**Hand-over note: greeter robot for science halls**

I visited a small exhibit builder. It makes figures to order, each for one hall with its own speech, and expects to sell about 20 a year. It wants a white, full-size humanoid robot on a round plinth. The legs are fixed. Neck, arms and hands move on 22 driven axes while stored speech plays.

What they need:

- **Greeting:** wave with a raised hand, point, and hold a 0.2 kg prop in either hand. The head turns at least 50° to each side. It starts when someone stands 2 m in front, including a child 1 m tall.
- **Moving in:** it goes upright through a door 800 mm wide and 2,100 mm high. At most 80 kg complete.
- **Standing:** free on a flat floor, it takes a visitor's push of 100 N on the front of the trunk, 1.39 m up. Someone will step on the plinth's rim, so allow 80 kg there. Halls without a barrier fix it down with two M10 floor bolts.
- **Safety:** it normally stands behind a barrier. All movement halts if anyone comes within 1 m of its middle. Staff can stop it at the figure and from a hand-held station.
- **Supply:** 230 V through an ordinary IEC C13 lead, rated 300 W. Indoors, IP20, electrical safety to IEC 62368-1.
- **Service:** fuses and mains parts can be reached with the figure standing in place.
- **Looks:** gloss white with black joints, and a small lit panel on the chest.

Building cost should stay under €25,000 each.

The builder is a metalworking and model-making shop. It can't laminate glass fibre, and no single order can pay for moulds. Two fitters assemble each figure.

## Design

**Keeping a tall figure upright on a base that fits a door**

The worst load on the stand is the push: 100 N × 1.39 m = 139 N·m about the edge of the base. The 800 mm door limits that base. I make the plinth about 676 mm across, which leaves some 60 mm a side for hands. Twelve glides on a 640 mm circle put the nearest tipping edge 320 × cos 15° = 309 mm from the middle.

A light base loses at once. Without ballast about 37 kg remains, which rights itself with at most 37 × 9.81 × 0.309 = 112 N·m. Relying on floor bolts everywhere loses too, because most halls want the figure free-standing. So the floor of the plinth is a steel plate 660 mm across and 15 mm thick, about 39 kg after its holes. I allow 67 kg for the whole figure. I estimate the centre of mass 18 mm behind the middle, and 14 mm further back with both arms swung behind. That gives 67 × 9.81 × 0.277 = 182 N·m against 139. A 20 mm plate would add 13 kg. My tally of all the pieces already comes to about 76 kg, so that would break the 80 kg limit.

For the bolts, two turned steel bosses under the plate stand on the floor. An M10 bolt then clamps steel to floor and doesn't load the glides.

The legs are 34 × 3 mm steel tubes, welded to flanges and hidden in the shells. The push bends each at its foot with about 67 N·m. Over a section modulus of some 2,000 mm³ that is 33 MPa, which is little for S235. Two bent steel angles join the tubes at the pelvis and carry a 40 mm square spine. On the spine sits a chest frame of two 5 mm aluminium plates, 56 mm apart. Square tube varies in size, so a pair of pads is faced to suit each spine.

**Arms that carry their own weight**

I split the 22 axes into two for the neck and, for each side, two at the shoulder, one arm twist, an elbow, a wrist and five digits.

The worst arm pose is straight and level with the prop. I allow 1.6 kg at 0.12 m, 0.9 kg at 0.33 m, and hand and prop together 0.5 kg at 0.54 m. That makes about 7.5 N·m at the shoulder. A 6 N·m servo can't hold that directly, so the lift axis gets a 15 N·m one. The elbow needs about 2.5 N·m and the twist no more than that, so 6 N·m servos do there. The nod would need 1 N·m if the head's 1.1 kg lay level, 90 mm out. It never bows that far, and has 3.

For the shoulder swing I could put the servo on the axis. But the arm's cable must cross there, and the servo's own bearing would carry the arm. Instead the servo sits 60 mm below and drives a hollow shaft through a 34:46 gear pair. This gives 15 × 1.35 × 0.95 = 19 N·m, and the cable runs through the 14 mm bore. Two 6005 bearings, 28 mm apart between centres, carry the shaft. With the arm out sideways the outer one sees roughly 0.4 kN, far below its rating.

Arm twist and neck turn use one identical unit: servo, milled housing, two 6805 bearings and spindle. That makes three a figure, and 60 a year from one set of jigs, which helps the cost. The yokes and forks are bent from S355 sheet and drilled after bending in a jig, so that their axes stay true.

Only the shoulder servos have brakes. When drive power drops, the other bus servos short their windings, so that their axes only creep.

**Fingers too thin for motors**

A finger is 16 × 15 mm in section, and the smallest useful servo is 12 × 23 × 29 mm. So five micro servos lie in each forearm and pull 0.8 mm braided lines, while springs open the hinges. Each servo gives 0.3 N·m on an 8 mm pulley radius, or 37 N in the line. At a 5.4 mm arm that is 0.2 N·m at the knuckle, before spring and friction. This should hold a light prop, but it needs a test.

The lines must pass through the wrist's centre, which rules out a wrist motor in line with the hand. The wrist servo stands 18 mm aside and turns a hollow spindle through a 1:1 gear pair.

**A body without moulds**

Most shells occur once or twice a figure, so 20 to 40 a year. Laminating is out, and no order pays for tools. I sinter them in PA12 nylon, then fill, sand and paint. Walls are 4 mm on trunk and legs, 3 mm on the head and 2.5 mm on the arms. Most shells have their screw posts sintered on. The plinth's ring comes in quarters to fit the printer. Flat frame parts are laser-cut, and bearing seats are milled in one set-up.

An inner hood turns with each arm and keeps the armpit closed. The jaw line is cut so that the bowed head can turn over the neck's flare.

**Mains, stopping and seeing people**

Mains stays in the plinth. Bent steel covers, the ballast plate and the power panel enclose the supply, fuses and relays. A hatch between the feet gives access to the supply, fuses and relays with the figure in place. The 24 V, 350 W supply feeds everything above, including the audio module and speaker in the abdomen that play the speech.

One stop button sits between the shoulder blades, 1,505 mm up. A socket on the panel takes the attendant's. Either one drops two relays in series in the drive supply, while the logic stays on.

A fingertip reaches about 0.85 m from the middle. Four radars look out through the nylon ring and halt the axes at 1.2 m. The brow sensor only starts the greeting. It looks 10° down, and with a 27° cone it sees anyone over about 0.9 m at 2 m.

Each arm's lead is clipped before and after the lift and elbow axes and crosses them outside the forks, so it only bends there.

**Putting it together**

The plinth is wired first. Then come the legs with feet and deck, the leg shells slid down the tubes, the pelvis and the spine. The chest frame is built aside, and so is each arm, which then hangs in its yoke. The head is built up on the neck. The body shells follow, then the supply cover and the hatch. Pull dowels centre the fork servos, so these can be changed.

**Where it stands against the brief**

- **Door:** met, 676 mm across and 1,866 mm high.
- **80 kg:** not shown yet. The 76 kg tallied leaves 5% for error, and the 67 kg is only my allowance for the push. To be weighed before release. If it's over, each millimetre off the ballast plate saves 2.6 kg.
- **Push:** met, 182 against 139 N·m. A stricter test with a fifth of the weight at 1.5 m would just tip it, so it must be bolted down where visitors can reach it. If the test house asks that of the free-standing figure under IEC 62368-1, the glides must move out to a circle of about 690 mm, under a wider but thinner ballast plate, or every hall must use the bolts.
- **Step on the rim:** met by these sums, to be tested. The weakest place is the lintel over the power panel. In nylon alone it would see about 29 MPa, and 58 under a sudden step. Sintered nylon breaks near 45, so a 6 mm steel plate lies in the lintel and rests on ribs some 190 mm apart. It takes 785 N × 0.19 m / 4 = 37 N·m over 342 mm³, which is 109 MPa, or 218 doubled. S355 yields at 355. The deck inside the ring isn't meant for standing on, but a shoe on the rim reaches it all the same. Its narrowest strip is 35 mm wide, at the hatch's corners, and takes 34 N·m between its posts. In 9 mm plywood that would be 71 MPa, and plywood breaks near 50. So deck and hatch are 8 mm aluminium: 90 MPa, or 180 doubled, where it yields near 240. A brass post under the full 80 kg sees 26 MPa.
- **Floor bolts:** met, two M10 at 166 mm centres.
- **22 axes, wave, point and head turn:** met. The arm swings up to 130° forward, the index finger has its own servo, and the neck turns ±60°.
- **Prop:** met for arm torque. Grip to be tested.
- **Greeting at 2 m:** to be tested. A 1 m child shows only the top 0.1 m; if that's missed, the sensor must look further down.
- **Halt at 1 m:** set to 1.2 m, to be tested. Gaps between the 120° beams reach about 0.85 m from the middle in front, behind and at both sides, so a halt must last until staff release it. These radars aren't rated safety devices and don't replace the barrier. Where there is none, a safety-rated detector must drop the stop relays; its type, range and cost are to be worked out.
- **Two stops:** met on the figure's back. The hand-held one isn't in the model yet, only its socket. It must come in the box: a latching stop button in a small case, with two opening contacts, on a 5 m lead that plugs into the panel's socket. It takes the place of the bridging plug, which is only for the fitters' trials. Each contact drops one relay. How far the axes without brakes then creep is to be measured.
- **C13 lead:** met, with a C14 inlet.
- **300 W:** met by a limit in the controller. With 13 A for drives and 1 A for logic, the supply would give 336 W before losses. So the drives are held to 9 A, which makes 10 × 24 = 240 W. The supply must be at least 85% efficient, so that is 282 W at the plug, and 18 W are left for the relays' coils. Gestures may slow. The running average is to be measured.
- **IP20 and IEC 62368-1:** laid out for, to be tested.
- **Service:** met for the supply, fuse block and relays, through the hatch, and for the mains fuse, in the inlet's own drawer. Missed for the inlet's wiring, whose cover is screwed down under the fixed deck. The power panel must be fastened from outside, to draw out with the inlet on longer wires. Where their slack lies under the inlet's cover is to be worked out.
- **Looks:** met, with white and black paint and a blue light bar on the chest, except that the white must still be specified as gloss.
- **Cost:** not costed. Shells without moulds, bought servos, the shared twist unit and laser-cut frames serve it. Parts and shop hours must be priced before release.

**What comes next**

The model below doesn't have these changes yet.

1. Power panel: it holds up the release.
2. Detector: it holds up every hall without a barrier.
3. Hand-held stop: the first figure can't ship without it.

design.py (build123d, millimetres) builds the pieces and their assembly, and ends with product, the parts list, where each made piece names the folder of its shop programs. Its other words: bodies: what moves as one, the first standing still; joins: how the copies of a body hold; joints: a tree, each at 0 in the pose drawn; couples: gears, screws, belts and cables; springs: their two ends; cables: drawn only; order: each copy with the way it comes from, and how far; show: about six seconds of the product at work; yearly: how many are made in a year; spec: the ratings, loads, sizes and flows of such a product; drives: what moves each axis; tools: tool points with their payload; tolerances: datums, sizes and fits that matter, by piece. Part 1 of 5:

FILE: design.py
"""Full-size humanoid exhibit on a round plinth: fixed legs, 22 driven axes in neck, arms and hands."""

import math
from collections import defaultdict, namedtuple
from functools import cache

from build123d import *


# ---------------------------------------------------------------- axes and links
DECK_TOP = 70
FRAME_Y = 42  # plane of the leg tubes, the spine, the neck and the shoulders
SHOULDER_X, SHOULDER_Z = 205, 1524
UPPER_ARM, FOREARM = 225, 222
NOD_Z = 1668
WAIST_Z = 1138
ANKLE_X, ANKLE_Z, LEG_LEAN = 138, 250, 4.5
# Ranges count from the straight, hanging pose
RANGES = {"neck turn": (-60, 60), "neck nod": (-15, 25), "shoulder swing": (-30, 130), "shoulder lift": (0, 85),
          "arm twist": (-60, 60), "elbow": (0, 100), "wrist": (-80, 80), "finger": (0, 80)}
POSE = {"shoulder swing": -8, "shoulder lift": 7, "arm twist": 0, "elbow": 5, "wrist": -30, "finger": 12}
SIDES = {"left": 1, "right": -1}

# ---------------------------------------------------------------- outer forms
# A row is (z, x0, x1, y0, y1, n in front, n behind, y of the widest line); n is 2 for an ellipse and 3 for a full section.
# A swell is (x, z, half width, reach below, reach above, height, steepness) and stands on both sides of the front.
BODY_WALL, WALL, LIMB_WALL = 4, 3, 2.5  # legs and trunk, head, arms
SEAM, SLIP = 1.2, 0.3  # open seam between two shells, play round an insert or a tube


def centred(*rows):
    return tuple((z, -half, half, *rest) for z, half, *rest in rows)


TORSO = centred(
    (1128, 113, -74, 98, 2.7, 2.3, 4), (1180, 109, -75, 100, 2.7, 2.3, 4), (1225, 106, -74, 97, 2.7, 2.3, 4),
    (1280, 100, -70, 94, 2.7, 2.3, 6), (1330, 101, -67, 98, 2.7, 2.3, 10), (1370, 104, -65, 106, 2.7, 2.3, 14),
    (1405, 110, -65, 116, 2.7, 2.3, 20), (1440, 123, -63, 127, 2.6, 2.3, 28), (1465, 145, -60, 133, 2.4, 2.3, 36),
    (1495, 170, -52, 136, 2.2, 2.3, 42), (1524, 179, -36, 135, 2.2, 2.3, 42), (1555, 173, -18, 125, 2.4, 2.3, 42),
    (1576, 150, -8, 112, 2.4, 2.3, 44), (1590, 118, -3, 103, 2.4, 2.3, 46), (1604, 78, 0, 96, 2.3, 2.2, 46))
TORSO_SWELLS = ((0, 1270, 56, 170, 150, 4, 6), (72, 1452, 40, 34, 48, 6, 3), (92, 1228, 16, 36, 22, 5, 2), (50, 1570, 40, 22, 12, 3, 2))
PELVIS = centred(
    (975, 60, -8, 32, 2.6, 2.4, 12), (985, 84, -27, 52, 2.4, 2.4, 12), (1005, 110, -51, 78, 2.3, 2.4, 10),
    (1045, 125, -70, 100, 2.5, 2.4, 8), (1095, 123, -75, 102, 2.7, 2.4, 6), (1142, 112, -77, 98, 2.7, 2.3, 4))
THIGH = (
    (600, 71, 163, -6, 96, 2.2, 2.2, 45), (650, 67, 158, -11, 92, 2.2, 2.2, 41), (700, 62, 154, -20, 90, 2.2, 2.2, 35),
    (750, 55, 151, -31, 91, 2.2, 2.2, 30), (800, 46, 150, -41, 93, 2.2, 2.2, 26), (850, 36, 148, -53, 94, 2.2, 2.2, 20),
    (900, 26, 146, -63, 95, 2.2, 2.2, 15), (950, 18, 141, -68, 96, 2.2, 2.2, 12), (1000, 10, 136, -69, 97, 2.3, 2.3, 10),
    (1050, -10, 130, -69, 98, 2.4, 2.4, 8), (1090, -40, 124, -71, 98, 2.6, 2.4, 6), (1130, -60, 116, -73, 96, 2.7, 2.4, 5))
SHIN = (
    (268, 107, 167, 15, 82, 2.2, 2.2, 48), (310, 106, 166, 14, 83, 2.2, 2.2, 48), (350, 104, 166, 13, 86, 2.1, 2.2, 50),
    (400, 98, 166, 11, 94, 2.0, 2.2, 52), (450, 91, 165, 7, 103, 1.9, 2.2, 55), (500, 83, 166, 1, 108, 1.9, 2.2, 55),
    (550, 75, 166, -5, 105, 1.9, 2.2, 51), (600, 71, 163, -6, 96, 2.2, 2.2, 45), (650, 67, 158, -11, 92, 2.2, 2.2, 41),
    (690, 63, 155, -18, 90, 2.2, 2.2, 36))
FOOT_AT, TOE_OUT = (149, 50), 10  # the ankle's place on the deck
FOOT = (
    (70, -39, 39, -168, 80, 2.5, 1.9, -85), (80, -45, 45, -175, 86, 2.5, 1.9, -85), (94, -44, 44, -170, 87, 2.4, 1.9, -78),
    (107, -41, 40, -146, 85, 2.3, 2.0, -55), (120, -39, 36, -112, 80, 2.2, 2.1, -25), (140, -38, 32, -78, 69, 2.1, 2.2, 0),
    (170, -39, 27, -53, 52, 2.1, 2.2, 4), (205, -41, 22, -39, 40, 2.2, 2.2, 2), (236, -41, 19, -34, 35, 2.2, 2.2, 0))
ARCH = (-38, 34, 48, 17)  # on the foot's inner side: y, half length, height, depth
HEAD = centred(
    (1640, 32, -19, 66, 2.1, 2.0, 14), (1660, 42, -26, 80, 2.1, 2.0, 20), (1678, 48, -31, 89, 2.1, 2.1, 24),
    (1702, 53, -37, 96, 2.2, 2.1, 23), (1738, 57, -42, 100, 2.4, 2.1, 22), (1760, 58, -45, 102, 2.4, 2.1, 22),
    (1782, 58, -44, 100, 2.3, 2.1, 22), (1802, 56, -39, 95, 2.3, 2.1, 23), (1822, 50, -28, 85, 2.2, 2.1, 24),
    (1839, 40, -13, 71, 2.1, 2.1, 26), (1851, 26, 4, 54, 2.0, 2.0, 28), (1857, 6, 23, 35, 2.0, 2.0, 29))
HEAD_SWELLS = ((0, 1699, 9, 9, 32, 17, 2), (9, 1696, 6, 6, 9, 5, 2), (27, 1738, 15, 10, 9, -6, 2), (25, 1756, 22, 7, 12, 2, 2),
               (37, 1714, 13, 14, 10, 3, 2), (0, 1679, 16, 9, 8, 2, 2))
FLARE = centred((1604, 78, -1, 97, 2.2, 2.2, 46), (1612, 61, 0, 92, 2, 2.1, 54), (1624, 49, 1, 87, 2, 2, 58), (1638, 42, 1, 84, 2, 2, 48))
# Arm forms hang straight down from their own joint.
SLEEVE = centred((-181, 41, -41, 41, 2, 2, 0), (-150, 42, -43, 43, 2.2, 2.2, 0), (-110, 42, -44, 44, 2.3, 2.3, 0),
                 (-70, 42, -43, 43, 2.3, 2.3, 0), (-15, 41, -41, 41, 2.3, 2.3, 0))
ELBOW = centred((-44, 36, -8, 8, 3, 3, 0), (-39, 43, -21, 21, 3, 3, 0), (-27, 49, -35, 35, 3, 3, 0), (-10, 53, -43, 43, 3, 3, 0),
                (12, 53, -44, 44, 3, 3, 0), (30, 51, -44, 44, 2.8, 2.8, 0), (42, 45, -42, 42, 2.3, 2.3, 0))
CUFF = centred((-217, 29, -30, 30, 2.2, 2.2, 0), (-170, 34, -35, 35, 2.3, 2.3, 0), (-120, 38, -39, 39, 2.4, 2.4, 0),
               (-70, 41, -41, 41, 2.4, 2.4, 0), (-20, 41, -41, 41, 2.4, 2.4, 0))
PALM = ((-97, -15, 7, -39, 39, 4.5, 4.5, 0), (-82, -17, 12, -40, 40, 3.8, 3.8, 0), (-55, -19, 16, -39, 40, 3, 3, 0),
        (-28, -21, 18, -34, 35, 2.6, 2.6, 0), (-12, -22, 20, -27, 28, 2.3, 2.3, 0), (-3, -20, 20, -22, 22, 2.1, 2.1, 0))


def eased(rows, step):
    """Rows at even steps, on curves that pass through the given ones and never overshoot them."""
    gaps = [math.hypot(b[0] - a[0], max(abs(v - u) for u, v in zip(a[1:5], b[1:5]))) for a, b in zip(rows, rows[1:])]
    rates = [[(v - u) / h for u, v in zip(a, b)] for a, b, h in zip(rows, rows[1:], gaps)]
    slopes = [rates[0], *([2 * p * q / (p + q) if p * q > 0 else 0 for p, q in zip(a, b)] for a, b in zip(rates, rates[1:])), rates[-1]]
    count, out = max(round(sum(gaps) / step), 6), []
    for i in range(count + 1):
        s, k = i * sum(gaps) / count, 0
        while k < len(gaps) - 1 and s > gaps[k]:
            s, k = s - gaps[k], k + 1
        t, h = s / gaps[k], gaps[k]
        out.append([(1 + 2 * t) * (1 - t) ** 2 * a + t * (1 - t) ** 2 * h * p + t * t * (3 - 2 * t) * b + t * t * (t - 1) * h * q
                    for a, b, p, q in zip(rows[k], rows[k + 1], slopes[k], slopes[k + 1])])
    return out


def section(row, swells, count, crowd):
    """Points round one row, starting behind; crowd draws them together in front."""
    z, x0, x1, y0, y1, n_front, n_back, mid = row
    points = []
    for k in range(count):
        turn = 2 * math.pi * k / count
        turn += crowd * math.sin(turn)
        across, along = -math.sin(turn), math.cos(turn)
        n = n_back if along > 0 else n_front
        full = (abs(across) ** n + abs(along) ** n) ** (-1 / n)
        x, y = (x0 + x1) / 2 + (x1 - x0) / 2 * full * across, mid + (y1 - mid if along > 0 else mid - y0) * full * along
        for at_x, at_z, wide, below, above, high, steep in swells if along < 0 else ():
            rise = sum(math.exp(-abs((x - c) / wide) ** steep) for c in {at_x, -at_x})
            y -= high * rise * math.exp(-abs((z - at_z) / (above if z > at_z else below)) ** steep) * min(1, 4 * along * along)
        points.append(Vector(x, y, z))
    return points


def arched(point):
    y, long, high, deep = ARCH
    inner = min(max(-point.X / FOOT[0][2], 0), 1)
    return point + Vector(deep * inner * math.exp(-((point.Y - y) / long) ** 2 - ((point.Z - DECK_TOP) / high) ** 2), 0, 0)


FORMS = {  # rows, swells, step between sections, points a section, crowding, closed below, closed above
    "torso": (TORSO, TORSO_SWELLS, 16, 40, 0.3, False, False), "pelvis": (PELVIS, (), 16, 24, 0, True, False),
    "thigh": (THIGH, (), 36, 20, 0, False, False), "shin": (SHIN, (), 32, 16, 0, True, False),
    "foot": (FOOT, (), 14, 48, 0, True, True), "head": (HEAD, HEAD_SWELLS, 6, 40, 0.6, False, True),
    "flare": (FLARE, (), 8, 20, 0, False, False), "sleeve": (SLEEVE, (), 24, 16, 0, False, False),
    "elbow": (ELBOW, (), 9, 24, 0, True, False), "cuff": (CUFF, (), 26, 16, 0, False, False),
    "palm": (PALM, (), 12, 24, 0, True, True)}


@cache
def form(name, depth=0.0):
    """The smooth solid of that name, or what lies depth under its skin; this room runs depth + 1 past an open end."""
    rows, swells, step, count, crowd, closed_below, closed_above = FORMS[name]
    rows = eased(rows, step)
    net = [section(row, swells, count, crowd) for row in rows]
    if depth:
        plain, last = [section(row, (), count, crowd) for row in rows], len(rows) - 1
        outward = lambda i, k: (plain[i][(k + 1) % count] - plain[i][k - 1]).cross(plain[min(i + 1, last)][k] - plain[max(i - 1, 0)][k]).normalized()
        net = [[p - outward(i, k) * depth for k, p in enumerate(ring)] for i, ring in enumerate(net)]
        low, high = rows[0][0] + (depth if closed_below else -1 - abs(depth)), rows[-1][0] - (depth if closed_above else -1 - abs(depth))
        net = [[Vector(p.X, p.Y, low) for p in net[0]], *(ring for ring in net[1:-1] if all(low < p.Z < high for p in ring)),
               [Vector(p.X, p.Y, high) for p in net[-1]]]
    if name == "foot":
        net = [[arched(p) for p in ring] for ring in net]
    return Solid.make_loft([Wire([Edge.make_spline(ring, periodic=True, parameters=list(range(count + 1)))]) for ring in net])


# ---------------------------------------------------------------- features
PITCH = {2: 0.4, 2.5: 0.45, 3: 0.5, 4: 0.7, 5: 0.8, 6: 1, 8: 1.25}
CLEAR = {2: 2.4, 2.5: 2.9, 3: 3.4, 4: 4.5, 5: 5.5, 6: 6.6, 8: 9, 2.2: 2.6, 2.9: 3.4, 3.5: 4}
PILOT = {2.2: 1.7, 2.9: 2.3, 3.5: 2.8}  # for tapping screws in nylon
WELL = {2.2: 5, 2.9: 6.5, 3: 6.5, 4: 8.5}
POST = {2.2: 7, 2.9: 9, 3: 9, 3.5: 10, 4: 12}
LEAD_IN, FAR = 0.5, 400
X, Y, Z = Vector(1, 0, 0), Vector(0, 1, 0), Vector(0, 0, 1)
LOW, HIGH = (Align.CENTER, Align.CENTER, Align.MIN), (Align.CENTER, Align.CENTER, Align.MAX)


def spots(out, points):
    """Places on a face, each with its z along out."""
    return [Location(Plane(Vector(p), z_dir=out)) for p in points]


def corners(a, b):
    return [(i * a, k * b) for i in (-1, 1) for k in (-1, 1)]


def both(*points):
    """Each point and its twin across the middle."""
    return [(s * p[0], *p[1:]) for p in points for s in (1, -1)]


def ring_of(diameter, count, start=0):
    turns = [math.radians(start + 360 * k / count) for k in range(count)]
    return [(diameter / 2 * math.cos(t), diameter / 2 * math.sin(t)) for t in turns]


def level(z, points):
    return [(x, y, z) for x, y in points]


def upright(y, points):
    return [(x, y, z) for x, z in points]


def rod(a, b, d):
    return Solid.make_cylinder(d / 2, (Vector(b) - Vector(a)).length, Plane(Vector(a), z_dir=Vector(b) - Vector(a)))


def block(x0, x1, y0, y1, z0, z1):
    return Solid.make_box(abs(x1 - x0), abs(y1 - y0), abs(z1 - z0), Plane((min(x0, x1), min(y0, y1), min(z0, z1))))


def prism(plane, points, low, high):
    """A polygon on a plane, drawn out from low to high along the plane's normal."""
    rim = Wire.make_polygon([plane.from_local_coords((u, v, low)) for u, v in points])
    return Solid.extrude(Face(rim), plane.z_dir * (high - low))


def along_x(points, x0=-FAR, x1=FAR):
    return prism(Plane.YZ, points, x0, x1)


def along_y(points, y0=-FAR, y1=FAR):
    return prism(Plane.XZ, points, -y1, -y0)


def oval(plane, a, b, low, high):
    return Solid.extrude(Face(Wire([Edge.make_ellipse(a, b, plane.offset(low))])), plane.z_dir * (high - low))


def beside(line, by):
    """The polyline that runs at that distance to the left of this one."""
    ways = [(Vector(b) - Vector(a)).normalized() for a, b in zip(line, line[1:])]
    sides = [Z.cross(a + b) / (1 + a.dot(b)) for a, b in zip([ways[0], *ways], [*ways, ways[-1]])]
    return [(p[0] + s.X * by, p[1] + s.Y * by) for p, s in zip(line, sides)]


def stroke(line, width):
    return beside(line, width / 2) + beside(line, -width / 2)[::-1]


def mirrored(half):
    """A whole outline from its half at +x."""
    return list(half) + [(-x, z) for x, z in reversed(half) if x]


def cut(*tools):
    add(list(tools), mode=Mode.SUBTRACT)


def keep(tool):
    add(tool, mode=Mode.INTERSECT)


def drill(places, d, depth):
    cut(*[rod((0, 0, 0), (0, 0, -depth), d).moved(at) for at in places])


def through(t, *groups):
    """Holes through a flat plate, as pairs of points and diameter."""
    for points, d in groups:
        drill(spots(Z, level(t, points)), d, t)


def tap(places, d, depth):
    """Blind threads, with the tap drill three pitches deeper."""
    drill(places, d, depth)
    drill(places, d - PITCH[d], depth + 3 * PITCH[d])


def turn(profile, axis=Axis.Z):
    """Revolves an outline of (radius, z), or of (x, radius) about X."""
    with BuildSketch(Plane.XZ) as half:
        Polygon(*profile, align=None)
    revolve(half.sketch, axis)


def plate(points, thickness, radius):
    with BuildSketch() as flat:
        Polygon(*points, align=None)
        fillet(flat.vertices(), radius)
    extrude(flat.sketch, thickness, dir=Z)


def fork(inside, reach, width, t):
    """A bent U that opens downward: its cheeks end round about the X axis, its base lies reach above it."""
    with BuildSketch(Plane.XZ) as side:
        with Locations((0, reach + t - FAR / 2)):
            RectangleRounded(inside + 2 * t, FAR, 2 * t)
        with Locations((0, reach - FAR / 2)):
            RectangleRounded(inside, FAR, t, mode=Mode.SUBTRACT)
    extrude(side.sketch, width / 2, both=True)
    with BuildSketch(Plane.YZ) as cheek:
        Circle(width / 2)
        Rectangle(width, reach + t, align=(Align.CENTER, Align.MIN))
    extrude(cheek.sketch, inside, both=True, mode=Mode.INTERSECT)


def angle(foot, high, width, t):
    """A bent L with its outer corner on the X axis: the foot runs along +y, the other leg up."""
    with BuildSketch(Plane.YZ) as side:
        RectangleRounded(FAR, FAR, 2 * t, align=(Align.MIN, Align.MIN))
        with Locations((t, t)):
            RectangleRounded(FAR, FAR, t, align=(Align.MIN, Align.MIN), mode=Mode.SUBTRACT)
        Rectangle(foot, high, align=(Align.MIN, Align.MIN), mode=Mode.INTERSECT)
    extrude(side.sketch, width / 2, both=True)


def channel(inside, high, length, t):
    """A bent U that opens downward, and runs along +y."""
    with BuildSketch(Plane.XZ) as side:
        with Locations((0, high - FAR / 2)):
            RectangleRounded(inside + 2 * t, FAR, 2 * t)
        with Locations((0, high - t - FAR / 2)):
            RectangleRounded(inside, FAR, t, mode=Mode.SUBTRACT)
        Rectangle(FAR, high, align=(Align.CENTER, Align.MIN), mode=Mode.INTERSECT)
    extrude(side.sketch, length, dir=Y)


BACKLASH = 0.08  # of the module, off each wheel's teeth


def teeth(module, count):
    """An involute spur wheel of 20 degrees, with a tooth on +x."""
    pitch, pressure = module * count / 2, math.radians(20)
    base, tip, root = pitch * math.cos(pressure), pitch + module, pitch - 1.25 * module
    involute = lambda r: math.tan(math.acos(min(base / r, 1))) - math.acos(min(base / r, 1))
    half = lambda r: (math.pi / 2 - BACKLASH) / count + involute(pitch) - involute(r)
    at = lambda r, a: Vector(r * math.cos(a), r * math.sin(a))
    start, edges = max(base, root), []
    for k in range(count):
        a, step = 2 * math.pi * k / count, 2 * math.pi / count
        for s in (-1, 1):
            edges.append(Edge.make_three_point_arc(*[at(r, a + s * half(r)) for r in (start, (start + tip) / 2, tip)]))
            edges += [Edge.make_line(at(root, a + s * half(root)), at(start, a + s * half(start)))] if start > root else []
        edges.append(Edge.make_three_point_arc(at(tip, a - half(tip)), at(tip, a), at(tip, a + half(tip))))
        edges.append(Edge.make_three_point_arc(at(root, a + half(root)), at(root, a + step / 2), at(root, a + step - half(root))))
    return Face(Wire(edges))


def shell(name, region, inside=(), wall=WALL):
    """The wall of a form within a region; the posts, ribs and pads that are given stay standing in its room."""
    add(form(name))
    if region:
        keep(region)
    cut(form(name, wall).cut(*inside) if inside else form(name, wall))


def groove(name, *strips):
    """Panel lines, 0.8 deep in the skin of a form."""
    cut(*[strip.cut(form(name, 0.8)) for strip in strips])


def posts(way, points, d):
    """Round posts that start at these points and run that way into the wall."""
    return [rod(p, Vector(p) + way * FAR / 2, d) for p in points]


def wells(way, points, screw, floor):
    """A screw's hole through the end of each post, and the well that its head and the driver go down."""
    cut(*posts(way, points, CLEAR[screw]), *posts(way, [Vector(p) + way * floor for p in points], WELL[screw]))


def pilots(way, points, screw, depth):
    drill(spots(-way, points), PILOT[screw], depth)


def facing(point, normal):
    """An upright plane on the skin."""
    return Plane(point, x_dir=Z.cross(Vector(normal)), z_dir=normal)


def twin(shape):
    return shape.mirror(Plane.YZ)


def mirror_image(part, about=Plane.YZ):
    with BuildPart() as other:
        add(part)
        mirror(about=about, mode=Mode.REPLACE)
    return other.part


# ---------------------------------------------------------------- standard parts
HEADS = {  # standard, then diameter and height of the head by thread
    "Cap": ("ISO4762 M", {2: (3.8, 2), 2.5: (4.5, 2.5), 3: (5.5, 3), 4: (7, 4), 5: (8.5, 5), 6: (10, 6), 8: (13, 8)}),
    "Button": ("ISO7380 M", {3: (5.7, 1.65), 4: (7.6, 2.2), 5: (9.5, 2.75), 6: (10.5, 3.3)}),
    "Countersunk": ("ISO10642 M", {4: (8.96, 2.48), 8: (17.92, 4.96)}),
    "Tapping": ("TAPPING ", {2.2: (4.2, 1.8), 2.9: (5.5, 2.4), 3.5: (6.6, 2.9)}),
    "Set": ("ISO4026 M", {3: (3, 0)})}
NUTS = {6: (10, 7)}  # ISO 7040: across flats, height
LOCK_WASHER = (7.6, 4.1, 0.9)  # DIN 127 B, for M4
BEARINGS = {"608": (8, 12.5, 22, 7), "6001": (12, 17.1, 28, 8), "6005": (25, 32, 47, 12), "6802": (15, 17.9, 24, 5),
            "6805": (25, 28.8, 37, 7)}  # bore, inner ring, outside, width
BORE_GRIP, IDLER_GRIP = 0.01, 0.005  # interference of a bearing: M7 in a housing, J7 in a servo
SHAFT_GRIP, PIN_GRIP = 0.01, 0.006  # k5 on a shaft and on an idler pin
DOWEL_GRIP, DOWEL_SLIP = 0.01, 0.03  # an m6 dowel is tight in an H7 hole, and slides in one that is reamed this much larger
PULL_THREADS = {8: (5, 8), 4: (3, 6)}  # DIN 7979 D, by diameter: the thread for the puller, and its depth
DOWEL, DOWEL_L, DIAMOND_HEAD = 4, 12, 5.5  # a pair is one round dowel and one diamond pin, whose head is relieved to two lands
DIAMOND_LAND, DIAMOND_WAIST, DIAMOND_UNDER = 0.8, 2.8, 0.01  # a land's width, the head's thickness, and how far its g6 lands lie under size
SHIM = (35, 25.05, 1)  # DIN 988
EYELET, EYELET_FLANGE = (5, 3, 4), (7, 1)  # outside, bore, length; its flange
CIRCLIPS = {25: (23.9, 1.2, 3, 4.4), 15: (14.3, 1, 2.2, 3.6)}  # DIN 471: groove, thickness, width, lugs


def make_screw(kind, d, length):
    head, high = HEADS[kind][1][d]
    r, point = d / 2, 0.8 * d if kind == "Tapping" else 0.12 * d
    top = {"Cap": [(r, 0), (head / 2, 0), (head / 2, 0.9 * high), (0.45 * head, high), (0, high)],
           "Button": [(r, 0), (head / 2, 0), (head / 2, 0.15 * high), (0.4 * head, 0.6 * high), (0.22 * head, high), (0, high)],
           "Tapping": [(r, 0), (head / 2, 0), (head / 2, 0.55 * high), (0.33 * head, high), (0, high)],
           "Countersunk": [(r, -high), (head / 2, 0), (0, 0)], "Set": [(r, 0), (0, 0)]}[kind]
    with BuildPart() as screw:
        turn([(0, -length), (0.1 * d if kind == "Tapping" else r - point, -length), (r, point - length), *top])
        with BuildSketch(Plane.XY.offset(top[-1][1])):
            RegularPolygon((0.4 if kind == "Cap" else 0.26) * d, 6, major_radius=False)
        extrude(amount=-0.45 * d, mode=Mode.SUBTRACT)
    return screw.part


def make_nut(d):
    flats, high = NUTS[d]
    with BuildPart() as nut:
        with BuildSketch():
            RegularPolygon(flats / 2, 6, major_radius=False)
        extrude(amount=0.72 * high)
        Cylinder(0.45 * flats, high, align=LOW)
        Hole(d / 2)
    return nut.part


def make_inner_ring(size):
    bore, inner, outer, width = BEARINGS[size]
    with BuildPart() as ring:
        turn([(bore / 2, 0.3), (bore / 2 + 0.3, 0), (inner / 2, 0), (inner / 2, width), (bore / 2 + 0.3, width), (bore / 2, width - 0.3)])
    return ring.part


def make_outer_ring(size):
    """With its balls and shields, which lie 0.3 below the faces."""
    bore, inner, outer, width = BEARINGS[size]
    gap, race = inner / 2 + 0.2, (outer - inner + bore) / 2
    with BuildPart() as ring:
        turn([(gap, 0.3), (race, 0.3), (race, 0), (outer / 2, 0), (outer / 2, width), (race, width), (race, width - 0.3), (gap, width - 0.3)])
    return ring.part


def make_circlip(shaft):
    seat, t, wide, lug = CIRCLIPS[shaft]
    with BuildPart() as clip:
        with BuildSketch():
            with Locations((0, 0.2 * wide)):
                Circle(seat / 2 + 0.8 * wide)
            Rectangle(2.8 * lug, seat, align=(Align.CENTER, Align.MAX))
            Circle(seat / 2 + lug, mode=Mode.INTERSECT)
            Circle(seat / 2, mode=Mode.SUBTRACT)
            Rectangle(lug, seat, align=(Align.CENTER, Align.MAX), mode=Mode.SUBTRACT)
            with Locations(*both((0.95 * lug, -seat / 2 - 0.3 * lug))):
                Circle(0.2 * lug, mode=Mode.SUBTRACT)
        extrude(amount=t)
    return clip.part


def make_spring_pin(d, length):
    """ISO 13337, as it sits in its hole."""
    wall = d / 10
    with BuildPart() as pin:
        Cylinder(d / 2, length, align=LOW)
        chamfer(pin.edges().filter_by(GeomType.CIRCLE), wall / 2)
        Hole(d / 2 - wall)
        cut(block(-0.6 * wall, 0.6 * wall, -d, 0, 0, length))
    return pin.part


def make_sleeve(outside, bore, length):
    with BuildPart() as sleeve:
        Cylinder(outside / 2, length, align=LOW)
        Hole(bore / 2)
    return sleeve.part


def make_dowel(d, length):
    """ISO 8734, from z = 0 down."""
    with BuildPart() as pin:
        Cylinder((d + DOWEL_GRIP) / 2, length, align=HIGH)
        chamfer(pin.edges().filter_by(GeomType.CIRCLE), d / 10)
    return pin.part


def make_pull_dowel(d, length):
    """DIN 7979 D, with its thread at z = 0."""
    with BuildPart() as pin:
        add(make_dowel(d, length))
        tap([Pos()], *PULL_THREADS[d])
    return pin.part


def make_diamond_pin():
    """From z = 0 down, head first. Its lands lie on y, so that it gives along x, toward the round dowel."""
    r, land = (DOWEL - DIAMOND_UNDER) / 2, DIAMOND_LAND / 2
    with BuildPart() as pin:
        add(make_dowel(DOWEL, DOWEL_L))
        with BuildSketch():
            Circle(DOWEL)
            with BuildSketch(mode=Mode.SUBTRACT):
                Circle(r)
                Polygon(*mirrored([(land, -r), (DIAMOND_WAIST / 2, 0), (land, r)]), align=None, mode=Mode.INTERSECT)
        extrude(amount=-DIAMOND_HEAD, mode=Mode.SUBTRACT)
    return pin.part


def make_eyelet():
    """Its flange seats on z = 0; both mouths are flared."""
    (outside, bore, length), (flange, t) = EYELET, EYELET_FLANGE
    with BuildPart() as eyelet:
        turn([(bore / 2, 0), (bore / 2 + 1, t), (flange / 2, t), (flange / 2, 0), (outside / 2, 0), (outside / 2, -length),
              (bore / 2 + 0.5, -length), (bore / 2, 1 - length)])
    return eyelet.part


GROMMET_LIP = 2
GROMMETS = {"Leg grommet": (16, 12, 20), "Chest grommet": (25, 19, 29), "Head grommet": (16, 12, 20),
            "Cover grommet": (16, 12, 20)}  # hole, bore, flange


def make_grommet(kind, t):
    """It sits in a plate that lies between z = 0 and t."""
    hole, bore, flange = (d / 2 for d in GROMMETS[kind])
    with BuildPart() as grommet:
        turn([(bore, -GROMMET_LIP), (flange, -GROMMET_LIP), (flange, 0), (hole, 0), (hole, t), (flange, t), (flange, t + GROMMET_LIP), (bore, t + GROMMET_LIP)])
    return grommet.part


CLIP_T = 1.2
ARM_CORE, ARM_LEAD = 2, 4.8  # one fine-stranded core of 1 mm2, and four of them together
CLIPS = {ARM_LEAD: (8, 3, 9), 5: (10, 4, 10.5), 8: (10, 4, 12)}  # by cable: width, screw, from the cable to the screw


def clip_at(d, screw, toward, out):
    """The place of a clip, from its screw and the way from there to the cable."""
    return Location(Plane(Vector(screw) + toward * CLIPS[d][2], x_dir=-toward, z_dir=out))


def make_cable_clip(d):
    """Drawn shut: the cable runs along y, the screw stands at +x."""
    wide, screw, reach = CLIPS[d]
    with BuildPart() as clip:
        with BuildSketch(Plane.XZ):
            Rectangle(reach + wide / 2, 2 * CLIP_T, align=(Align.MIN, Align.MIN))
            with Locations((0, d / 2 + CLIP_T)):
                Circle(d / 2 + CLIP_T)
                Circle(d / 2, mode=Mode.SUBTRACT)
        extrude(amount=wide / 2, both=True)
        fillet(clip.edges().filter_by(Axis.Z).group_by(Axis.X)[-1], 0.4 * wide)
        drill([Pos(reach, 0, 2 * CLIP_T)], screw + 0.4, 2 * CLIP_T)
    return clip.part


# ---------------------------------------------------------------- drives
# A bus servo holds motor, gears, driver and absolute encoder. Its face lies on z = 0 with the horn above it; the two sockets are on +y.
Servo = namedtuple("Servo", "side length corner horn circle screws thread across end idler pilot")
LARGE = Servo(56, 54, 7, 40, 30, 6, 4, 12, 12, "6001", 8)
MEDIUM = Servo(44, 62, 3, 28, 16, 4, 3, 10, 14, "608", 4)
SMALL = Servo(36, 44, 5, 24, 16, 4, 3, 8, 12, "608", 4)
HORN_HIGH, HORN_SUNK, SERVO_THREAD, PIN_SUNK = 3, 5, 7, 6
FACE_HOLES, FACE_BOSS, DRIVE_PINS = corners(17, 17), (36.97, 2), ring_of(MEDIUM.circle, 2)  # M3, pilot and pin holes, on the medium servo only
SIDE_DOWELS = [(0, -15), (0, 15)]  # across and along a side of the large servo
PLUG, PLUG_SUNK = (5, 12, 11), 5


def horn_holes(servo):
    return ring_of(servo.circle, servo.screws, 180 / servo.screws)


def side_holes(servo):
    """Across and along one side, from its middle."""
    return corners(servo.across, servo.length / 2 - servo.end)


def side_spots(servo, points=None):
    side = spots(Y, [(u, servo.side / 2, v - servo.length / 2) for u, v in points or side_holes(servo)])
    return [Rot(0, 0, 90 * k) * at for k in range(4) for at in side]


def sockets(servo):
    return [Location((s * 3.5, servo.side / 2, -servo.length / 2), (-90, 0, 0)) for s in (-1, 1)]


def make_servo_case(servo):
    outer, wide = BEARINGS[servo.idler][2:]
    with BuildPart() as case:
        Box(servo.side, servo.side, servo.length, align=HIGH)
        chamfer(case.edges().filter_by(Axis.Z), servo.corner)
        if servo is MEDIUM:
            Cylinder(FACE_BOSS[0] / 2, FACE_BOSS[1], align=LOW)
            drill(spots(Z, level(0, FACE_HOLES)), 3, SERVO_THREAD)
        drill([Pos(0, 0, HORN_HIGH)], servo.horn + 0.4, HORN_HIGH + HORN_SUNK)
        drill(spots(-Z, [(0, 0, -servo.length)]), outer - IDLER_GRIP, wide)  # seat of the idler bearing
        drill(spots(-Z, [(0, 0, -servo.length)]), outer - 5, wide + 1)
        drill(side_spots(servo), servo.thread, SERVO_THREAD)
        if servo is LARGE:
            drill(side_spots(servo, SIDE_DOWELS), DOWEL + DOWEL_SLIP, PIN_SUNK)
        with Locations(*[at * Pos(0, 0, -PLUG_SUNK) for at in sockets(servo)]):
            Box(*PLUG, align=LOW, mode=Mode.SUBTRACT)
    return case.part


def make_servo_horn(servo):
    with BuildPart() as horn:
        with Locations((0, 0, HORN_HIGH)):
            Cylinder(servo.horn / 2, HORN_HIGH + HORN_SUNK, align=HIGH)
        drill(spots(Z, level(HORN_HIGH, horn_holes(servo))), servo.thread, SERVO_THREAD)
        drill(spots(Z, level(HORN_HIGH, [(0, 0), *(DRIVE_PINS if servo is MEDIUM else ())])), servo.pilot + DOWEL_SLIP, PIN_SUNK)
    return horn.part


def make_bus_plug():
    with BuildPart() as plug:
        with Locations((0, 0, -PLUG_SUNK)):
            Box(*PLUG, align=LOW)
        chamfer(plug.edges().group_by(Axis.Z)[0], 0.6)
    return plug.part


WRIST_SERVO_D, WRIST_SERVO_L, WRIST_SHAFT, WRIST_SHAFT_L, WRIST_SERVO_BOSS = 22, 56, 6, 19, 11
WRIST_SERVO_HOLES = ring_of(17, 4, 45)  # M2


def make_wrist_servo_case():
    with BuildPart() as case:
        Cylinder(WRIST_SERVO_D / 2, WRIST_SERVO_L, align=HIGH)
        chamfer(case.edges().sort_by(Axis.Z)[0], 1)
        Cylinder(WRIST_SERVO_BOSS / 2 - 0.01, 2, align=LOW)
        drill([Pos(0, 0, 2)], WRIST_SHAFT + 0.1, 10)
        drill(spots(Z, level(0, WRIST_SERVO_HOLES)), 2, 5)
    return case.part


def make_wrist_servo_shaft():
    with BuildPart() as shaft:
        with Locations((0, 0, WRIST_SHAFT_L)):
            Cylinder(WRIST_SHAFT / 2, WRIST_SHAFT_L + 8, align=HIGH)
        cut(block(WRIST_SHAFT / 2 - 0.5, FAR, -FAR, FAR, 4, FAR))
    return shaft.part


# The micro servo's ears seat on z = 0; its case hangs below, with the longer end at -x.
MICRO_L, MICRO_W, MICRO_UP, MICRO_DOWN, MICRO_MID = 22.8, 12.2, 6.8, 15.9, -5.3
MICRO_EARS, MICRO_EAR_T, MICRO_HOLES = 32.3, 2.5, (-19.2, 8.6)
MICRO_COLLAR, MICRO_TOP, SPLINE = 10.8, 13.8, 4.8
MICRO_HUB, MICRO_HUB_LOW, MICRO_ARMS, MICRO_ARMS_T = 7, 11.3, (12, 4), 1.5  # the horn that comes with it


def make_finger_servo_case():
    with BuildPart() as case:
        with Locations((MICRO_MID, 0, -MICRO_DOWN)):
            Box(MICRO_L, MICRO_W, MICRO_UP + MICRO_DOWN, align=LOW)
        with Locations((MICRO_MID, 0, 0)):
            Box(MICRO_EARS, MICRO_W, MICRO_EAR_T, align=LOW)
        Cylinder(5.8, MICRO_COLLAR, align=LOW)
        with Locations((-6.6, 0, 0)):
            Cylinder(2.8, MICRO_COLLAR, align=LOW)
        drill([Pos(0, 0, MICRO_COLLAR)], SPLINE + 0.2, 2)
        drill([Pos(x, 0, MICRO_EAR_T) for x in MICRO_HOLES], 2.3, MICRO_EAR_T)
    return case.part


def make_finger_servo_horn():
    with BuildPart() as horn:
        with BuildSketch(Plane.XY.offset(MICRO_TOP)):
            SlotOverall(*MICRO_ARMS, rotation=90)
        extrude(amount=-MICRO_ARMS_T)
        with Locations((0, 0, MICRO_TOP)):
            Cylinder(MICRO_HUB / 2, MICRO_TOP - MICRO_HUB_LOW, align=HIGH)
            Cylinder(SPLINE / 2, MICRO_TOP - MICRO_COLLAR + 2, align=HIGH)
        drill([Pos(0, 0, MICRO_TOP)], 2, 4.5)
    return horn.part


# ---------------------------------------------------------------- electric units
SUPPLY, SUPPLY_STEP, SUPPLY_HOLES = (215, 115, 30), 17, both((75, 12.5))  # along and up each side
TERMINALS = [-49.75 + 9.5 * k for k in range(9)]  # L, N, earth, three minus, three plus


def supply_spots():
    return [at for s in (-1, 1) for at in spots(Y * s, upright(s * SUPPLY[1] / 2, SUPPLY_HOLES))]


def make_power_supply():
    length, width, high = SUPPLY
    with BuildPart() as supply:
        Box(*SUPPLY, align=LOW)
        cut(block(length / 2 - SUPPLY_STEP, FAR, -FAR, FAR, 17, FAR))
        with Locations(*[(length / 2 - SUPPLY_STEP / 2, y, 17) for y in TERMINALS]):
            Cylinder(3.3, 2.5, align=LOW)
        drill([Pos(-70, 0, high)], 60, 1.5)  # its fan
        with Locations((26, 0, high)):
            with GridLocations(12, 0, 8, 1):
                Box(5, 90, 2, mode=Mode.SUBTRACT)
        drill(supply_spots(), 4, 6)
    return supply.part


RELAY, FUSE_BLOCK, RADAR, RADAR_SOCKET = (50, 34, 30), (50, 30, 30), (50, 18, 30), (8, 11, 6)
EAR_HOLES, EAR_T, TAB_Z = both((30, 0)), 2, 20


def eared_box(size, sides=(), tabs=0):
    """A housing on two screwed ears, with a row of flat tabs on those sides."""
    with BuildPart() as box:
        Box(*size, align=LOW)
        Box(68, 16, EAR_T, align=LOW)
        for s in sides:
            with Locations((0, s * size[1] / 2, TAB_Z)):
                with GridLocations(8, 0, tabs, 1):
                    Box(0.8, 16, 6.3)
        drill(spots(Z, level(EAR_T, EAR_HOLES)), CLEAR[4], EAR_T)
    return box.part


def make_stop_relay():
    return eared_box(RELAY, (1,), 6)


def make_fuse_block():
    return eared_box(FUSE_BLOCK, (-1, 1), 3)


def make_guard_radar():
    """It looks along +y; supply and bus come in at one end and go on from the other."""
    with BuildPart() as radar:
        add(eared_box(RADAR))
        with Locations(*both((RADAR[0] / 2, 0, TAB_Z))):
            Box(*RADAR_SOCKET, mode=Mode.SUBTRACT)
    return radar.part


INLET_CUT, INLET_FLANGE, INLET_T, INLET_DEEP, INLET_PANEL = (47.5, 27.5), (51.5, 31), 3, 24, 1.5  # IEC 60320 C14


def make_mains_inlet():
    with BuildPart() as inlet:
        with BuildSketch():
            RectangleRounded(*INLET_FLANGE, 2)
        extrude(amount=INLET_T)
        with BuildSketch():
            RectangleRounded(INLET_CUT[0] - 0.4, INLET_CUT[1] - 0.4, 2.3)
        extrude(amount=-INLET_DEEP)
        with BuildSketch(Plane.XY.offset(INLET_T)):
            with Locations((-13.5, 0)):
                Polygon((-8.3, -12.3), (3.3, -12.3), (8.3, -7.3), (8.3, 7.3), (3.3, 12.3), (-8.3, 12.3), align=None)
        extrude(amount=-16.5, mode=Mode.SUBTRACT)
        with Locations((-15.5, -7, -14), (-15.5, 7, -14), (-11.5, 0, -14)):
            Box(4, 2, 15.5, align=LOW)
        with Locations((14, 0, INLET_T)):
            Box(12.6, 17.6, 2.5, align=LOW)  # the rocker
        with Locations(*level(-INLET_DEEP, [(-11.5, 0), (14, -7), (14, 7)])):
            Box(4.8, 0.8, 16)
        edge, behind = INLET_CUT[1] / 2, -INLET_PANEL - 0.1
        add([along_x([(s * (edge - 0.5), behind), (s * (edge + 1), behind), (s * (edge - 0.5), behind - 7)], -4, 4) for s in (-1, 1)])  # its snaps
        cut(block(-3.7, 4.3, -12, 12, INLET_T - 1.5, FAR).cut(block(-3.2, 3.8, -11.5, 11.5, 0, FAR)))  # the fuse's drawer
    return inlet.part


# A panel button seats on z = 0. Front: radius and height up its collar and head; nut: sides, width, height.
Button = namedtuple("Button", "barrel pitch thread deep tabs front nut")
STOP = Button(22, 1.5, 13, 41, 6, [(14.75, 0), (14.75, 11), (10, 11), (10, 20), (20, 20), (20, 33), (14, 39), (0, 39)], (24, 29, 6))
STOP_LEGEND = (60, 22.3, 1)
REMOTE = Button(12, 1, 7, 9, 4, [(7.5, 0), (7.5, 1.5), (6, 1.5), (6, 7), (0, 7)], (6, 15, 2.5))
REMOTE_FACE, REMOTE_THREAD = REMOTE.front[-1][1], 5
RESET = Button(12, 0.75, 12, 18, 5, [(7, 0), (7, 1), (6.5, 1.5), (4.5, 1.5), (4.5, 1.8), (0, 1.8)], (6, 14, 3))


def make_button(size):
    r = size.barrel / 2
    with BuildPart() as button:
        turn([(0, -size.deep), (r - 1, -size.deep), (r - 1, -size.thread), (r, -size.thread), (r, 0), *size.front])
        with Locations(*both((2.5, 0, -size.deep))):
            Box(0.5, 2.8, 2 * size.tabs)
    return button.part


def make_button_nut(size):
    sides, wide, high = size.nut
    with BuildPart() as nut:
        with BuildSketch():
            RegularPolygon(wide / 2, sides, major_radius=False)
            Circle(size.barrel / 2, mode=Mode.SUBTRACT)
        extrude(amount=high)
    return nut.part


def make_bridging_plug():
    """It seats on the remote socket's face."""
    with BuildPart() as plug:
        turn([(0, 0), (6, 0), (6, -REMOTE_THREAD), (7.5, -REMOTE_THREAD), (7.5, 3), (6, 3), (6, 17), (4.5, 20), (0, 20)])
    return plug.part


SPEAKER_W, SPEAKER_CUT, SPEAKER_HOLES, SPEAKER_T = 52, 48, corners(21, 21), 1


def make_speaker():
    with BuildPart() as speaker:
        with BuildSketch():
            RectangleRounded(SPEAKER_W, SPEAKER_W, 5)
        extrude(amount=SPEAKER_T)
        turn([(0, 0), (SPEAKER_CUT / 2 - 0.5, 0), (14, -18), (20, -18), (20, -32), (0, -32)])
        with Locations((0, 0, SPEAKER_T)):
            Cone(8, 21, 10, align=HIGH, mode=Mode.SUBTRACT)
        drill(spots(Z, level(SPEAKER_T, SPEAKER_HOLES)), CLEAR[3], SPEAKER_T)
    return speaker.part


FAN, FAN_HOLES = (40, 40, 10), corners(16, 16)


def make_fan():
    with BuildPart() as fan:
        Box(*FAN, align=LOW)
        fillet(fan.edges().filter_by(Axis.Z), 4)
        Hole(18.7)
        Cylinder(10.5, FAN[2] - 1, align=LOW)
        with PolarLocations(14.5, 3):
            Box(10, 2, 2, align=LOW)
        with Locations((0, 0, 5.5)):
            with PolarLocations(14, 7):
                Box(8, 8, 0.8, rotation=(35, 0, 0))
        drill(spots(Z, level(FAN[2], FAN_HOLES)), 3.5, FAN[2])
    return fan.part


BOARD_T, BOARD_CORNER = 1.6, 2
AUDIO, AUDIO_HOLES = (46, 46), corners(19, 19)
SENSOR, SENSOR_HOLES, SENSOR_LENS, SENSOR_SOCKET = (26, 12), both((10, 0)), (5, 3, 1.6), (10, 5, 6)


def board_hole(screw):
    return screw + 0.2


def make_board(size, holes, screw):
    with BuildPart() as board:
        with BuildSketch():
            RectangleRounded(*size, BOARD_CORNER)
            with Locations(*holes):
                Circle(board_hole(screw) / 2, mode=Mode.SUBTRACT)
        extrude(amount=BOARD_T)
    return board.part


def make_audio_module():
    with BuildPart() as module:
        add(make_board(AUDIO, AUDIO_HOLES, 3))
        add([block(-14, 1, -7, 8, BOARD_T, 4), block(4, 14, -5, 5, BOARD_T, 3)])  # memory card, amplifier
        add([block(-8, 8, 15, 21, BOARD_T, 9), block(-5, 5, -21, -15, BOARD_T, 9)])  # sockets
    return module.part


def make_presence_sensor():
    with BuildPart() as sensor:
        add(make_board(SENSOR, SENSOR_HOLES, 2.2))
        Box(*SENSOR_LENS, align=HIGH)
        Box(*SENSOR_SOCKET, align=(Align.CENTER, Align.MAX, Align.MIN))
    return sensor.part


MICROPHONE = (9.7, 4.5)


def make_microphone():
    with BuildPart() as capsule:
        Cylinder(MICROPHONE[0] / 2, MICROPHONE[1], align=LOW)
        drill([Pos(0, 0, MICROPHONE[1])], 7, 0.3)
    return capsule.part


TAG_T = 1.6


def make_earth_tag():
    with BuildPart() as tag:
        Cylinder(4, TAG_T, align=LOW)
        add(block(0, 14, -2.1, 2.1, 0, TAG_T))
        add(block(7, 14, -2.1, 2.1, 0, 4.2))  # its crimped barrel
        Hole(2.15)
    return tag.part


# ---------------------------------------------------------------- plinth
FOOT_HIGH, BALLAST_T, BALLAST_D, GLIDE_STUD = 5, 15, 660, 20
FLOOR, BALLAST_BREAK = FOOT_HIGH + BALLAST_T, 0.5  # both edges of the plate's rim are broken for the hand
FEET = ring_of(640, 12, 15)
ANCHORS, ANCHOR_HOLE = both((83, FRAME_Y)), 11  # under the hatch, for M10 floor bolts where visitors can reach the figure
ANCHOR_FOOT, ANCHOR_SEAT, ANCHOR_SPIGOT = 40, 16, (15.9, 14)  # a boss under each stands on the floor, so that the bolt doesn't load the glides
DECK_D, DECK_T, DECK_SINK, MAT_T, POST_L, POST_FLATS, POST_THREAD = 528, 8, 9, 2, 40, 7, 12
DECK_POSTS = [*ring_of(470, 6, 30), *both((112, -170), (112, 150))]
HATCH, HATCH_CORNER, HATCH_POSTS = (190, 430), 20, both((82, -190), (82, 10), (82, 190))  # between the feet, under a loose mat
HATCH_GAP, MAT_GAP = 0.5, 0.1
RING_IN, RING_OUT, RING_TOP, RING_TURN = 258, 339, 76, 60
RING_WALL, RING_RIBS, RIB_IN = 4, [7.5 * (k + 0.5) for k in range(12)], DECK_D / 2 + 2  # the ribs stand on the ballast plate, and bear a tread
RING_SCREWS = [ring_of(570, 1, a)[0] for a in (RING_RIBS[0], RING_RIBS[-1])]
ON_SUPPLY, ON_FUSES = Pos(0, -85) * Rot(0, 0, 90), Pos(0, 88)
ON_RELAYS = [Pos(34.5 * s, 165) for s in (-1, 1)]  # all tabs point into the open bay behind them
ON_RADARS = [Rot(0, 0, 45 + 90 * k) * Pos(0, 250) for k in range(4)]  # they look level through the nylon ring, each between two ribs
SUPPLY_ANGLE, SUPPLY_ANGLE_HOLES = (26, 22, 170, 1.5), both((50, 19))  # foot, height, length, thickness
Cover = namedtuple("Cover", "start length inside high feet")
SUPPLY_COVER, INLET_COVER = Cover(-200, 412, 140, 39.5, (22, 350)), Cover(205, 97, 137, 38, (9, 80))  # the first laps over the second
COVER_T, COVER_LIFT, COVER_FOOT, COVER_SCREW = 0.8, 2, (17, 14), 10  # its walls end that far above the plate
COVER_SLOT, COVER_SLOT_PITCH, SIDE_SLOTS, END_SLOTS = (3, 22), 8, 20, 15  # for the supply's air, away from its terminals
COVER_GROMMET = (29, GROMMETS["Cover grommet"][2] / 2 + 0.2)  # along and up the inlet cover; the plate shuts it into its slot
EARTH_STUDS = [Pos(-8, 252), Pos(46, 70) * Rot(0, 0, -90)]
PLINTH_CLIPS = [(5, Pos(63, 125) * Rot(0, 0, 180)), (8, Pos(98, 115) * Rot(0, 0, 180)),  # mains, power
                (5, Pos(-93, 125)), (5, Pos(-101, 172) * Rot(0, 0, 180))]  # signal, stop
PANEL_Y, PANEL_W, PANEL_H, PANEL_FOOT, PANEL_T = 304, 136, 42, 24, INLET_PANEL
PANEL_HOLES, PANEL_MID, PANEL_GAP, LINTEL_W = both((56, 16)), 22, 0.8, 220
LINTEL_LOW, LINTEL_PLATE = FLOOR + PANEL_H + PANEL_GAP, (208, 268, 325, 6)  # the plate's length, inner and outer radius, thickness
INLET_X, BUTTONS = -32, {"Remote socket": (22, REMOTE), "Reset button": (54, RESET)}
LEG_D, LEG_WALL, LEG_TOP = 34, 3, 1160
LEG_FLANGE, LEG_FLANGE_HOLES, LEG_SINK = (100, 70, 8), corners(38, 23), 18
LEG_FOOT = FLOOR + LEG_FLANGE[2]

LEG_CABLE_Z, LEG_BOLTS, SHIN_SCREW_Z, THIGH_SCREW_Z = 46, (1104, 1146), 560, 900
SOLE_SCREWS = [(0, 62), (0, -100)]


def leg_x(z):
    return ANKLE_X - (z - ANKLE_Z) * math.tan(math.radians(LEG_LEAN))


def up_leg(z):
    """Length along a leg tube, from its flange to that height."""
    return (z - LEG_FOOT) / math.cos(math.radians(LEG_LEAN))


def leg_way(d):
    return rod((leg_x(0), FRAME_Y, 0), (leg_x(LEG_TOP), FRAME_Y, LEG_TOP), d)


def flat_points(at, points):
    return [tuple((at * Pos(*p)).position)[:2] for p in points]


ON_FOOT = Pos(*FOOT_AT, 0) * Rot(0, 0, TOE_OUT)
SOLE_HOLES = both(*flat_points(ON_FOOT, SOLE_SCREWS))
RING_PLACES = [Rot(0, 0, RING_TURN + 90 * k) for k in range(4)]
RING_HOLES = [p for at in RING_PLACES for p in flat_points(at, RING_SCREWS)]
LEG_HOLES = both(*flat_points(Pos(leg_x(LEG_FOOT), FRAME_Y), LEG_FLANGE_HOLES))
ON_PANEL = Pos(0, PANEL_Y, FLOOR) * Rot(0, 0, 180)
ON_SUPPLY_ANGLES = [ON_SUPPLY * Rot(0, 0, turned) * Pos(0, SUPPLY[1] / 2) for turned in (0, 180)]
VENTS = both((160, -60), (150, 115))  # outside the covers


def make_levelling_foot():
    with BuildPart() as foot:
        turn([(0, -FOOT_HIGH), (12.5, -FOOT_HIGH), (12.5, -3), (4, -3), (4, GLIDE_STUD - 0.7), (3.3, GLIDE_STUD), (0, GLIDE_STUD)])
        with BuildSketch():
            RegularPolygon(7, 6, major_radius=False)
        extrude(amount=-3)
    return foot.part


def cover_holes(size):
    return both(*[(size.inside / 2 + COVER_SCREW, y) for y in size.feet])


def make_ballast_plate():
    clear = [*DECK_POSTS, *HATCH_POSTS, *RING_HOLES]
    screwed = [(ON_PANEL, PANEL_HOLES), *((at, EAR_HOLES) for at in (ON_FUSES, *ON_RELAYS, *ON_RADARS)),
               *((at, SUPPLY_ANGLE_HOLES) for at in ON_SUPPLY_ANGLES), *((Pos(0, size.start), cover_holes(size)) for size in (SUPPLY_COVER, INLET_COVER)),
               *((at, [(0, 0)]) for at in EARTH_STUDS), *((at, [(CLIPS[d][2], 0)]) for d, at in PLINTH_CLIPS)]
    with BuildPart() as ballast:
        Cylinder(BALLAST_D / 2, BALLAST_T, align=LOW)
        chamfer(ballast.edges().filter_by(GeomType.CIRCLE), BALLAST_BREAK)
        through(BALLAST_T, (FEET, 8), (ANCHORS, ANCHOR_SEAT), (clear, CLEAR[4]), *((flat_points(*holes), 4) for holes in screwed))
        with Locations(*spots(-Z, level(0, LEG_HOLES))):
            CounterSinkHole(CLEAR[8] / 2, LEG_SINK / 2, counter_sink_angle=90)
        with BuildSketch():
            with Locations(*VENTS):
                SlotOverall(80, 20)
        extrude(amount=BALLAST_T, mode=Mode.SUBTRACT)
    return ballast.part


def anchor_profile():
    (spigot, high), rim = ANCHOR_SPIGOT, ANCHOR_FOOT / 2
    return [(spigot / 2 - LEAD_IN, FOOT_HIGH + high), (spigot / 2, FOOT_HIGH + high - LEAD_IN), (spigot / 2, FOOT_HIGH), (rim, FOOT_HIGH), (rim, 0)]


def make_anchor_boss():
    profile = anchor_profile()
    with BuildPart() as boss:
        turn([*profile, (ANCHOR_HOLE / 2, 0), (ANCHOR_HOLE / 2, profile[0][1])])
    return boss.part


def steel_cover(size):
    with BuildPart() as foot:
        angle(COVER_FOOT[0], COVER_LIFT + 1, COVER_FOOT[1], COVER_T)
        fillet(foot.edges().filter_by(Axis.Z).group_by(Axis.Y)[-1], 3)
    with BuildPart() as cover:
        channel(size.inside, size.high, size.length, COVER_T)
        split(bisect_by=Plane.XY.offset(COVER_LIFT))
        add([foot.part.moved(Pos(s * size.inside / 2, y) * Rot(0, 0, -90 * s)) for s in (-1, 1) for y in size.feet])
        through(COVER_T, (cover_holes(size), CLEAR[4]))
    return cover.part


def make_supply_cover():
    size, t = SUPPLY_COVER, COVER_T
    with BuildPart() as end:
        angle(3 * t, size.high - COVER_LIFT, size.inside - 2 * t - 1, t)
    with BuildPart() as cover:
        add([steel_cover(size), end.part.moved(Pos(0, -2 * t, size.high) * Rot(0, 180, 0))])
        for plane, middle, count, reach in ((Plane.YZ, (SIDE_SLOTS / 2 + 1) * COVER_SLOT_PITCH, SIDE_SLOTS, size.inside), (Plane.XZ, 0, END_SLOTS, 3 * t)):
            with BuildSketch(plane):
                with Locations((middle, size.high / 2)):
                    with GridLocations(COVER_SLOT_PITCH, 0, count, 1):
                        SlotOverall(*COVER_SLOT[::-1], rotation=90)
            extrude(amount=reach, both=True, mode=Mode.SUBTRACT)
    return cover.part


def make_inlet_cover():
    """It drops over the finished wiring, and a deck post stands through its roof."""
    size, hole = INLET_COVER, GROMMETS["Cover grommet"][0]
    with BuildPart() as cover:
        add(steel_cover(size))
        with BuildSketch(Plane.YZ):
            with Locations(COVER_GROMMET):
                Circle(hole / 2)
                Rectangle(hole, hole, align=(Align.CENTER, Align.MAX))
        extrude(amount=size.inside, both=True, mode=Mode.SUBTRACT)
        drill([Pos(0, max(y for _, y in DECK_POSTS) - size.start, size.high)], POST_FLATS + 3, COVER_T)
    return cover.part


def make_supply_angle():
    t = SUPPLY_ANGLE[3]
    with BuildPart() as part:
        angle(*SUPPLY_ANGLE)
        through(t, (SUPPLY_ANGLE_HOLES, CLEAR[4]))
        drill(spots(-Y, upright(0, SUPPLY_HOLES)), CLEAR[4], t)
    return part.part


def make_deck_post():
    with BuildPart() as post:
        Cylinder(0.59 * POST_FLATS, POST_L, align=LOW)
        chamfer(post.edges().filter_by(GeomType.CIRCLE), 0.08 * POST_FLATS)
        with BuildSketch():
            RegularPolygon(POST_FLATS / 2, 6, major_radius=False, rotation=30)
        extrude(amount=POST_L, mode=Mode.INTERSECT)
        drill([Pos(0, 0, POST_L), Rot(180, 0, 0)], 4, POST_THREAD)
    return post.part


def hatch_slab(t, gap, mode=Mode.ADD):
    with BuildSketch() as outline:
        RectangleRounded(HATCH[0] - 2 * gap, HATCH[1] - 2 * gap, HATCH_CORNER - gap)
    extrude(outline.sketch, t, dir=Z, mode=mode)


def deck_disc(t):
    Cylinder(DECK_D / 2, t, align=LOW)
    through(t, (both((leg_x(DECK_TOP), FRAME_Y)), LEG_D + 6), (SOLE_HOLES, CLEAR[4]))
    hatch_slab(t, 0, Mode.SUBTRACT)


def deck_screws(points):
    with Locations(*level(DECK_T, points)):
        CounterSinkHole(CLEAR[4] / 2, DECK_SINK / 2, counter_sink_angle=90)


def make_deck():
    with BuildPart() as deck:
        deck_disc(DECK_T)
        deck_screws(DECK_POSTS)
    return deck.part


def make_hatch():
    with BuildPart() as hatch:
        hatch_slab(DECK_T, HATCH_GAP)
        deck_screws(HATCH_POSTS)
        through(DECK_T, ([(0, HATCH[1] / 2 - 25)], 10))  # for a lifting hook
    return hatch.part


def make_hatch_mat():
    with BuildPart() as mat:
        hatch_slab(MAT_T, MAT_GAP)
    return mat.part


def make_deck_mat():
    with BuildPart() as mat:
        deck_disc(MAT_T)
    return mat.part


def ring_section(wall):
    with BuildSketch(Plane.XZ) as cross:
        with BuildLine():
            FilletPolyline((RING_IN - wall, RING_TOP - wall), (RING_OUT + 3 - wall, RING_TOP - 2 - wall), (RING_OUT - 9 - wall, FLOOR - wall), radius=17 - wall)
            Polyline((RING_OUT - 9 - wall, FLOOR - wall), (RING_IN - wall, FLOOR - wall), (RING_IN - wall, RING_TOP - wall))
        make_face()
    return cross.sketch


def make_ring_segment(*inside):
    with BuildPart() as ring:  # a quarter of the ring, for the printer's room
        revolve(ring_section(0), Axis.Z, 90)
        fillet(ring.edges().filter_by(GeomType.CIRCLE).group_by(Axis.Z)[-1], 3)
        room = Solid.revolve(ring_section(RING_WALL).face(), 90, Axis.Z).cut(
            rod((0, 0, DECK_TOP), (0, 0, FAR), DECK_D), *[rod((x, y, 0), (x, y, FAR), 12) for x, y in RING_SCREWS],
            *[block(RIB_IN, FAR, -WALL / 2, WALL / 2, 0, FAR).rotate(Axis.Z, a) for a in RING_RIBS],
            block(RIB_IN, FAR, 0, WALL, FLOOR + 30, FAR), block(0, WALL, RIB_IN, FAR, FLOOR + 30, FAR), *inside)
        cut(room)
        drill(spots(-Z, level(FLOOR, RING_SCREWS)), PILOT[3.5], 14)
    return ring.part


def lintel_slab(grow):
    """The lintel's steel plate, still full toward the middle; with some play it is the slot that the plate slides into."""
    length, _, outside, t = LINTEL_PLATE
    slab = block(-length / 2 - grow, length / 2 + grow, 0, FAR, LINTEL_LOW, LINTEL_LOW + t + grow)
    return slab.intersect(rod((0, 0, 0), (0, 0, FAR), 2 * (outside + grow))).solid()


def make_lintel_plate():
    """It rests on the ribs and cheeks beside the power panel, and bears a tread on the rim."""
    with BuildPart() as part:
        add(lintel_slab(0))
        cut(rod((0, 0, 0), (0, 0, FAR), 2 * LINTEL_PLATE[1]))
    return part.part


def make_panel_segment():
    roof, face = LINTEL_LOW, PANEL_Y - 1
    bay = lambda wide, y0, y1, z0, z1: block(-wide / 2, wide / 2, y0, y1, z0, z1).rotate(Axis.Z, -RING_TURN)
    lintel = bay(LINTEL_W, 0, FAR, roof, FAR).cut(rod((0, 0, 0), (0, 0, FAR), 2 * RIB_IN))
    with BuildPart() as ring:  # its niche closes round the power panel with cheeks, and a solid lintel spans the inlet's cover
        add(make_ring_segment(lintel, bay(PANEL_W + 2 * (PANEL_GAP + RING_WALL), face, FAR, 0, roof + 1)))
        cut(bay(PANEL_W + 2 * PANEL_GAP, face, FAR, 0, roof), bay(INLET_COVER.inside + 2 * (COVER_T + 1), 0, face, 0, roof))
        cut(lintel_slab(SLIP).rotate(Axis.Z, -RING_TURN))
    return ring.part


def make_power_panel():
    with BuildPart() as panel:
        angle(PANEL_FOOT, PANEL_H, PANEL_W, PANEL_T)
        drill(spots(Z, level(PANEL_T, PANEL_HOLES)), CLEAR[4], PANEL_T)
        with BuildSketch(Plane.XZ):
            with Locations((INLET_X, PANEL_MID)):
                RectangleRounded(*INLET_CUT, 2)
            for x, size in BUTTONS.values():
                with Locations((x, PANEL_MID)):
                    Circle(size.barrel / 2 + 0.1)
        extrude(amount=-PANEL_T, mode=Mode.SUBTRACT)
    return panel.part


# ---------------------------------------------------------------- legs and spine
BRIDGE_T, BRIDGE_TOP, BRIDGE_LOW, BRIDGE_W, BRIDGE_STEP = 4, 1170, 1088, 172, 1158
SPINE, SPINE_WALL, SPINE_TOP, SPINE_FLANGE, SPINE_HOLES = 40, 4, 1470, (90, 90, 6), corners(35, 35)
SPINE_FOOT = BRIDGE_TOP + SPINE_FLANGE[2]
SPINE_BOLTS, TRAY_SCREWS = (1405, 1455), (1205, 1290, 1370)
PELVIS_FRONT_POSTS, PELVIS_REAR_POSTS = [(-28, 1122), (28, 1100)], [(0, 1098), (0, 1124)]
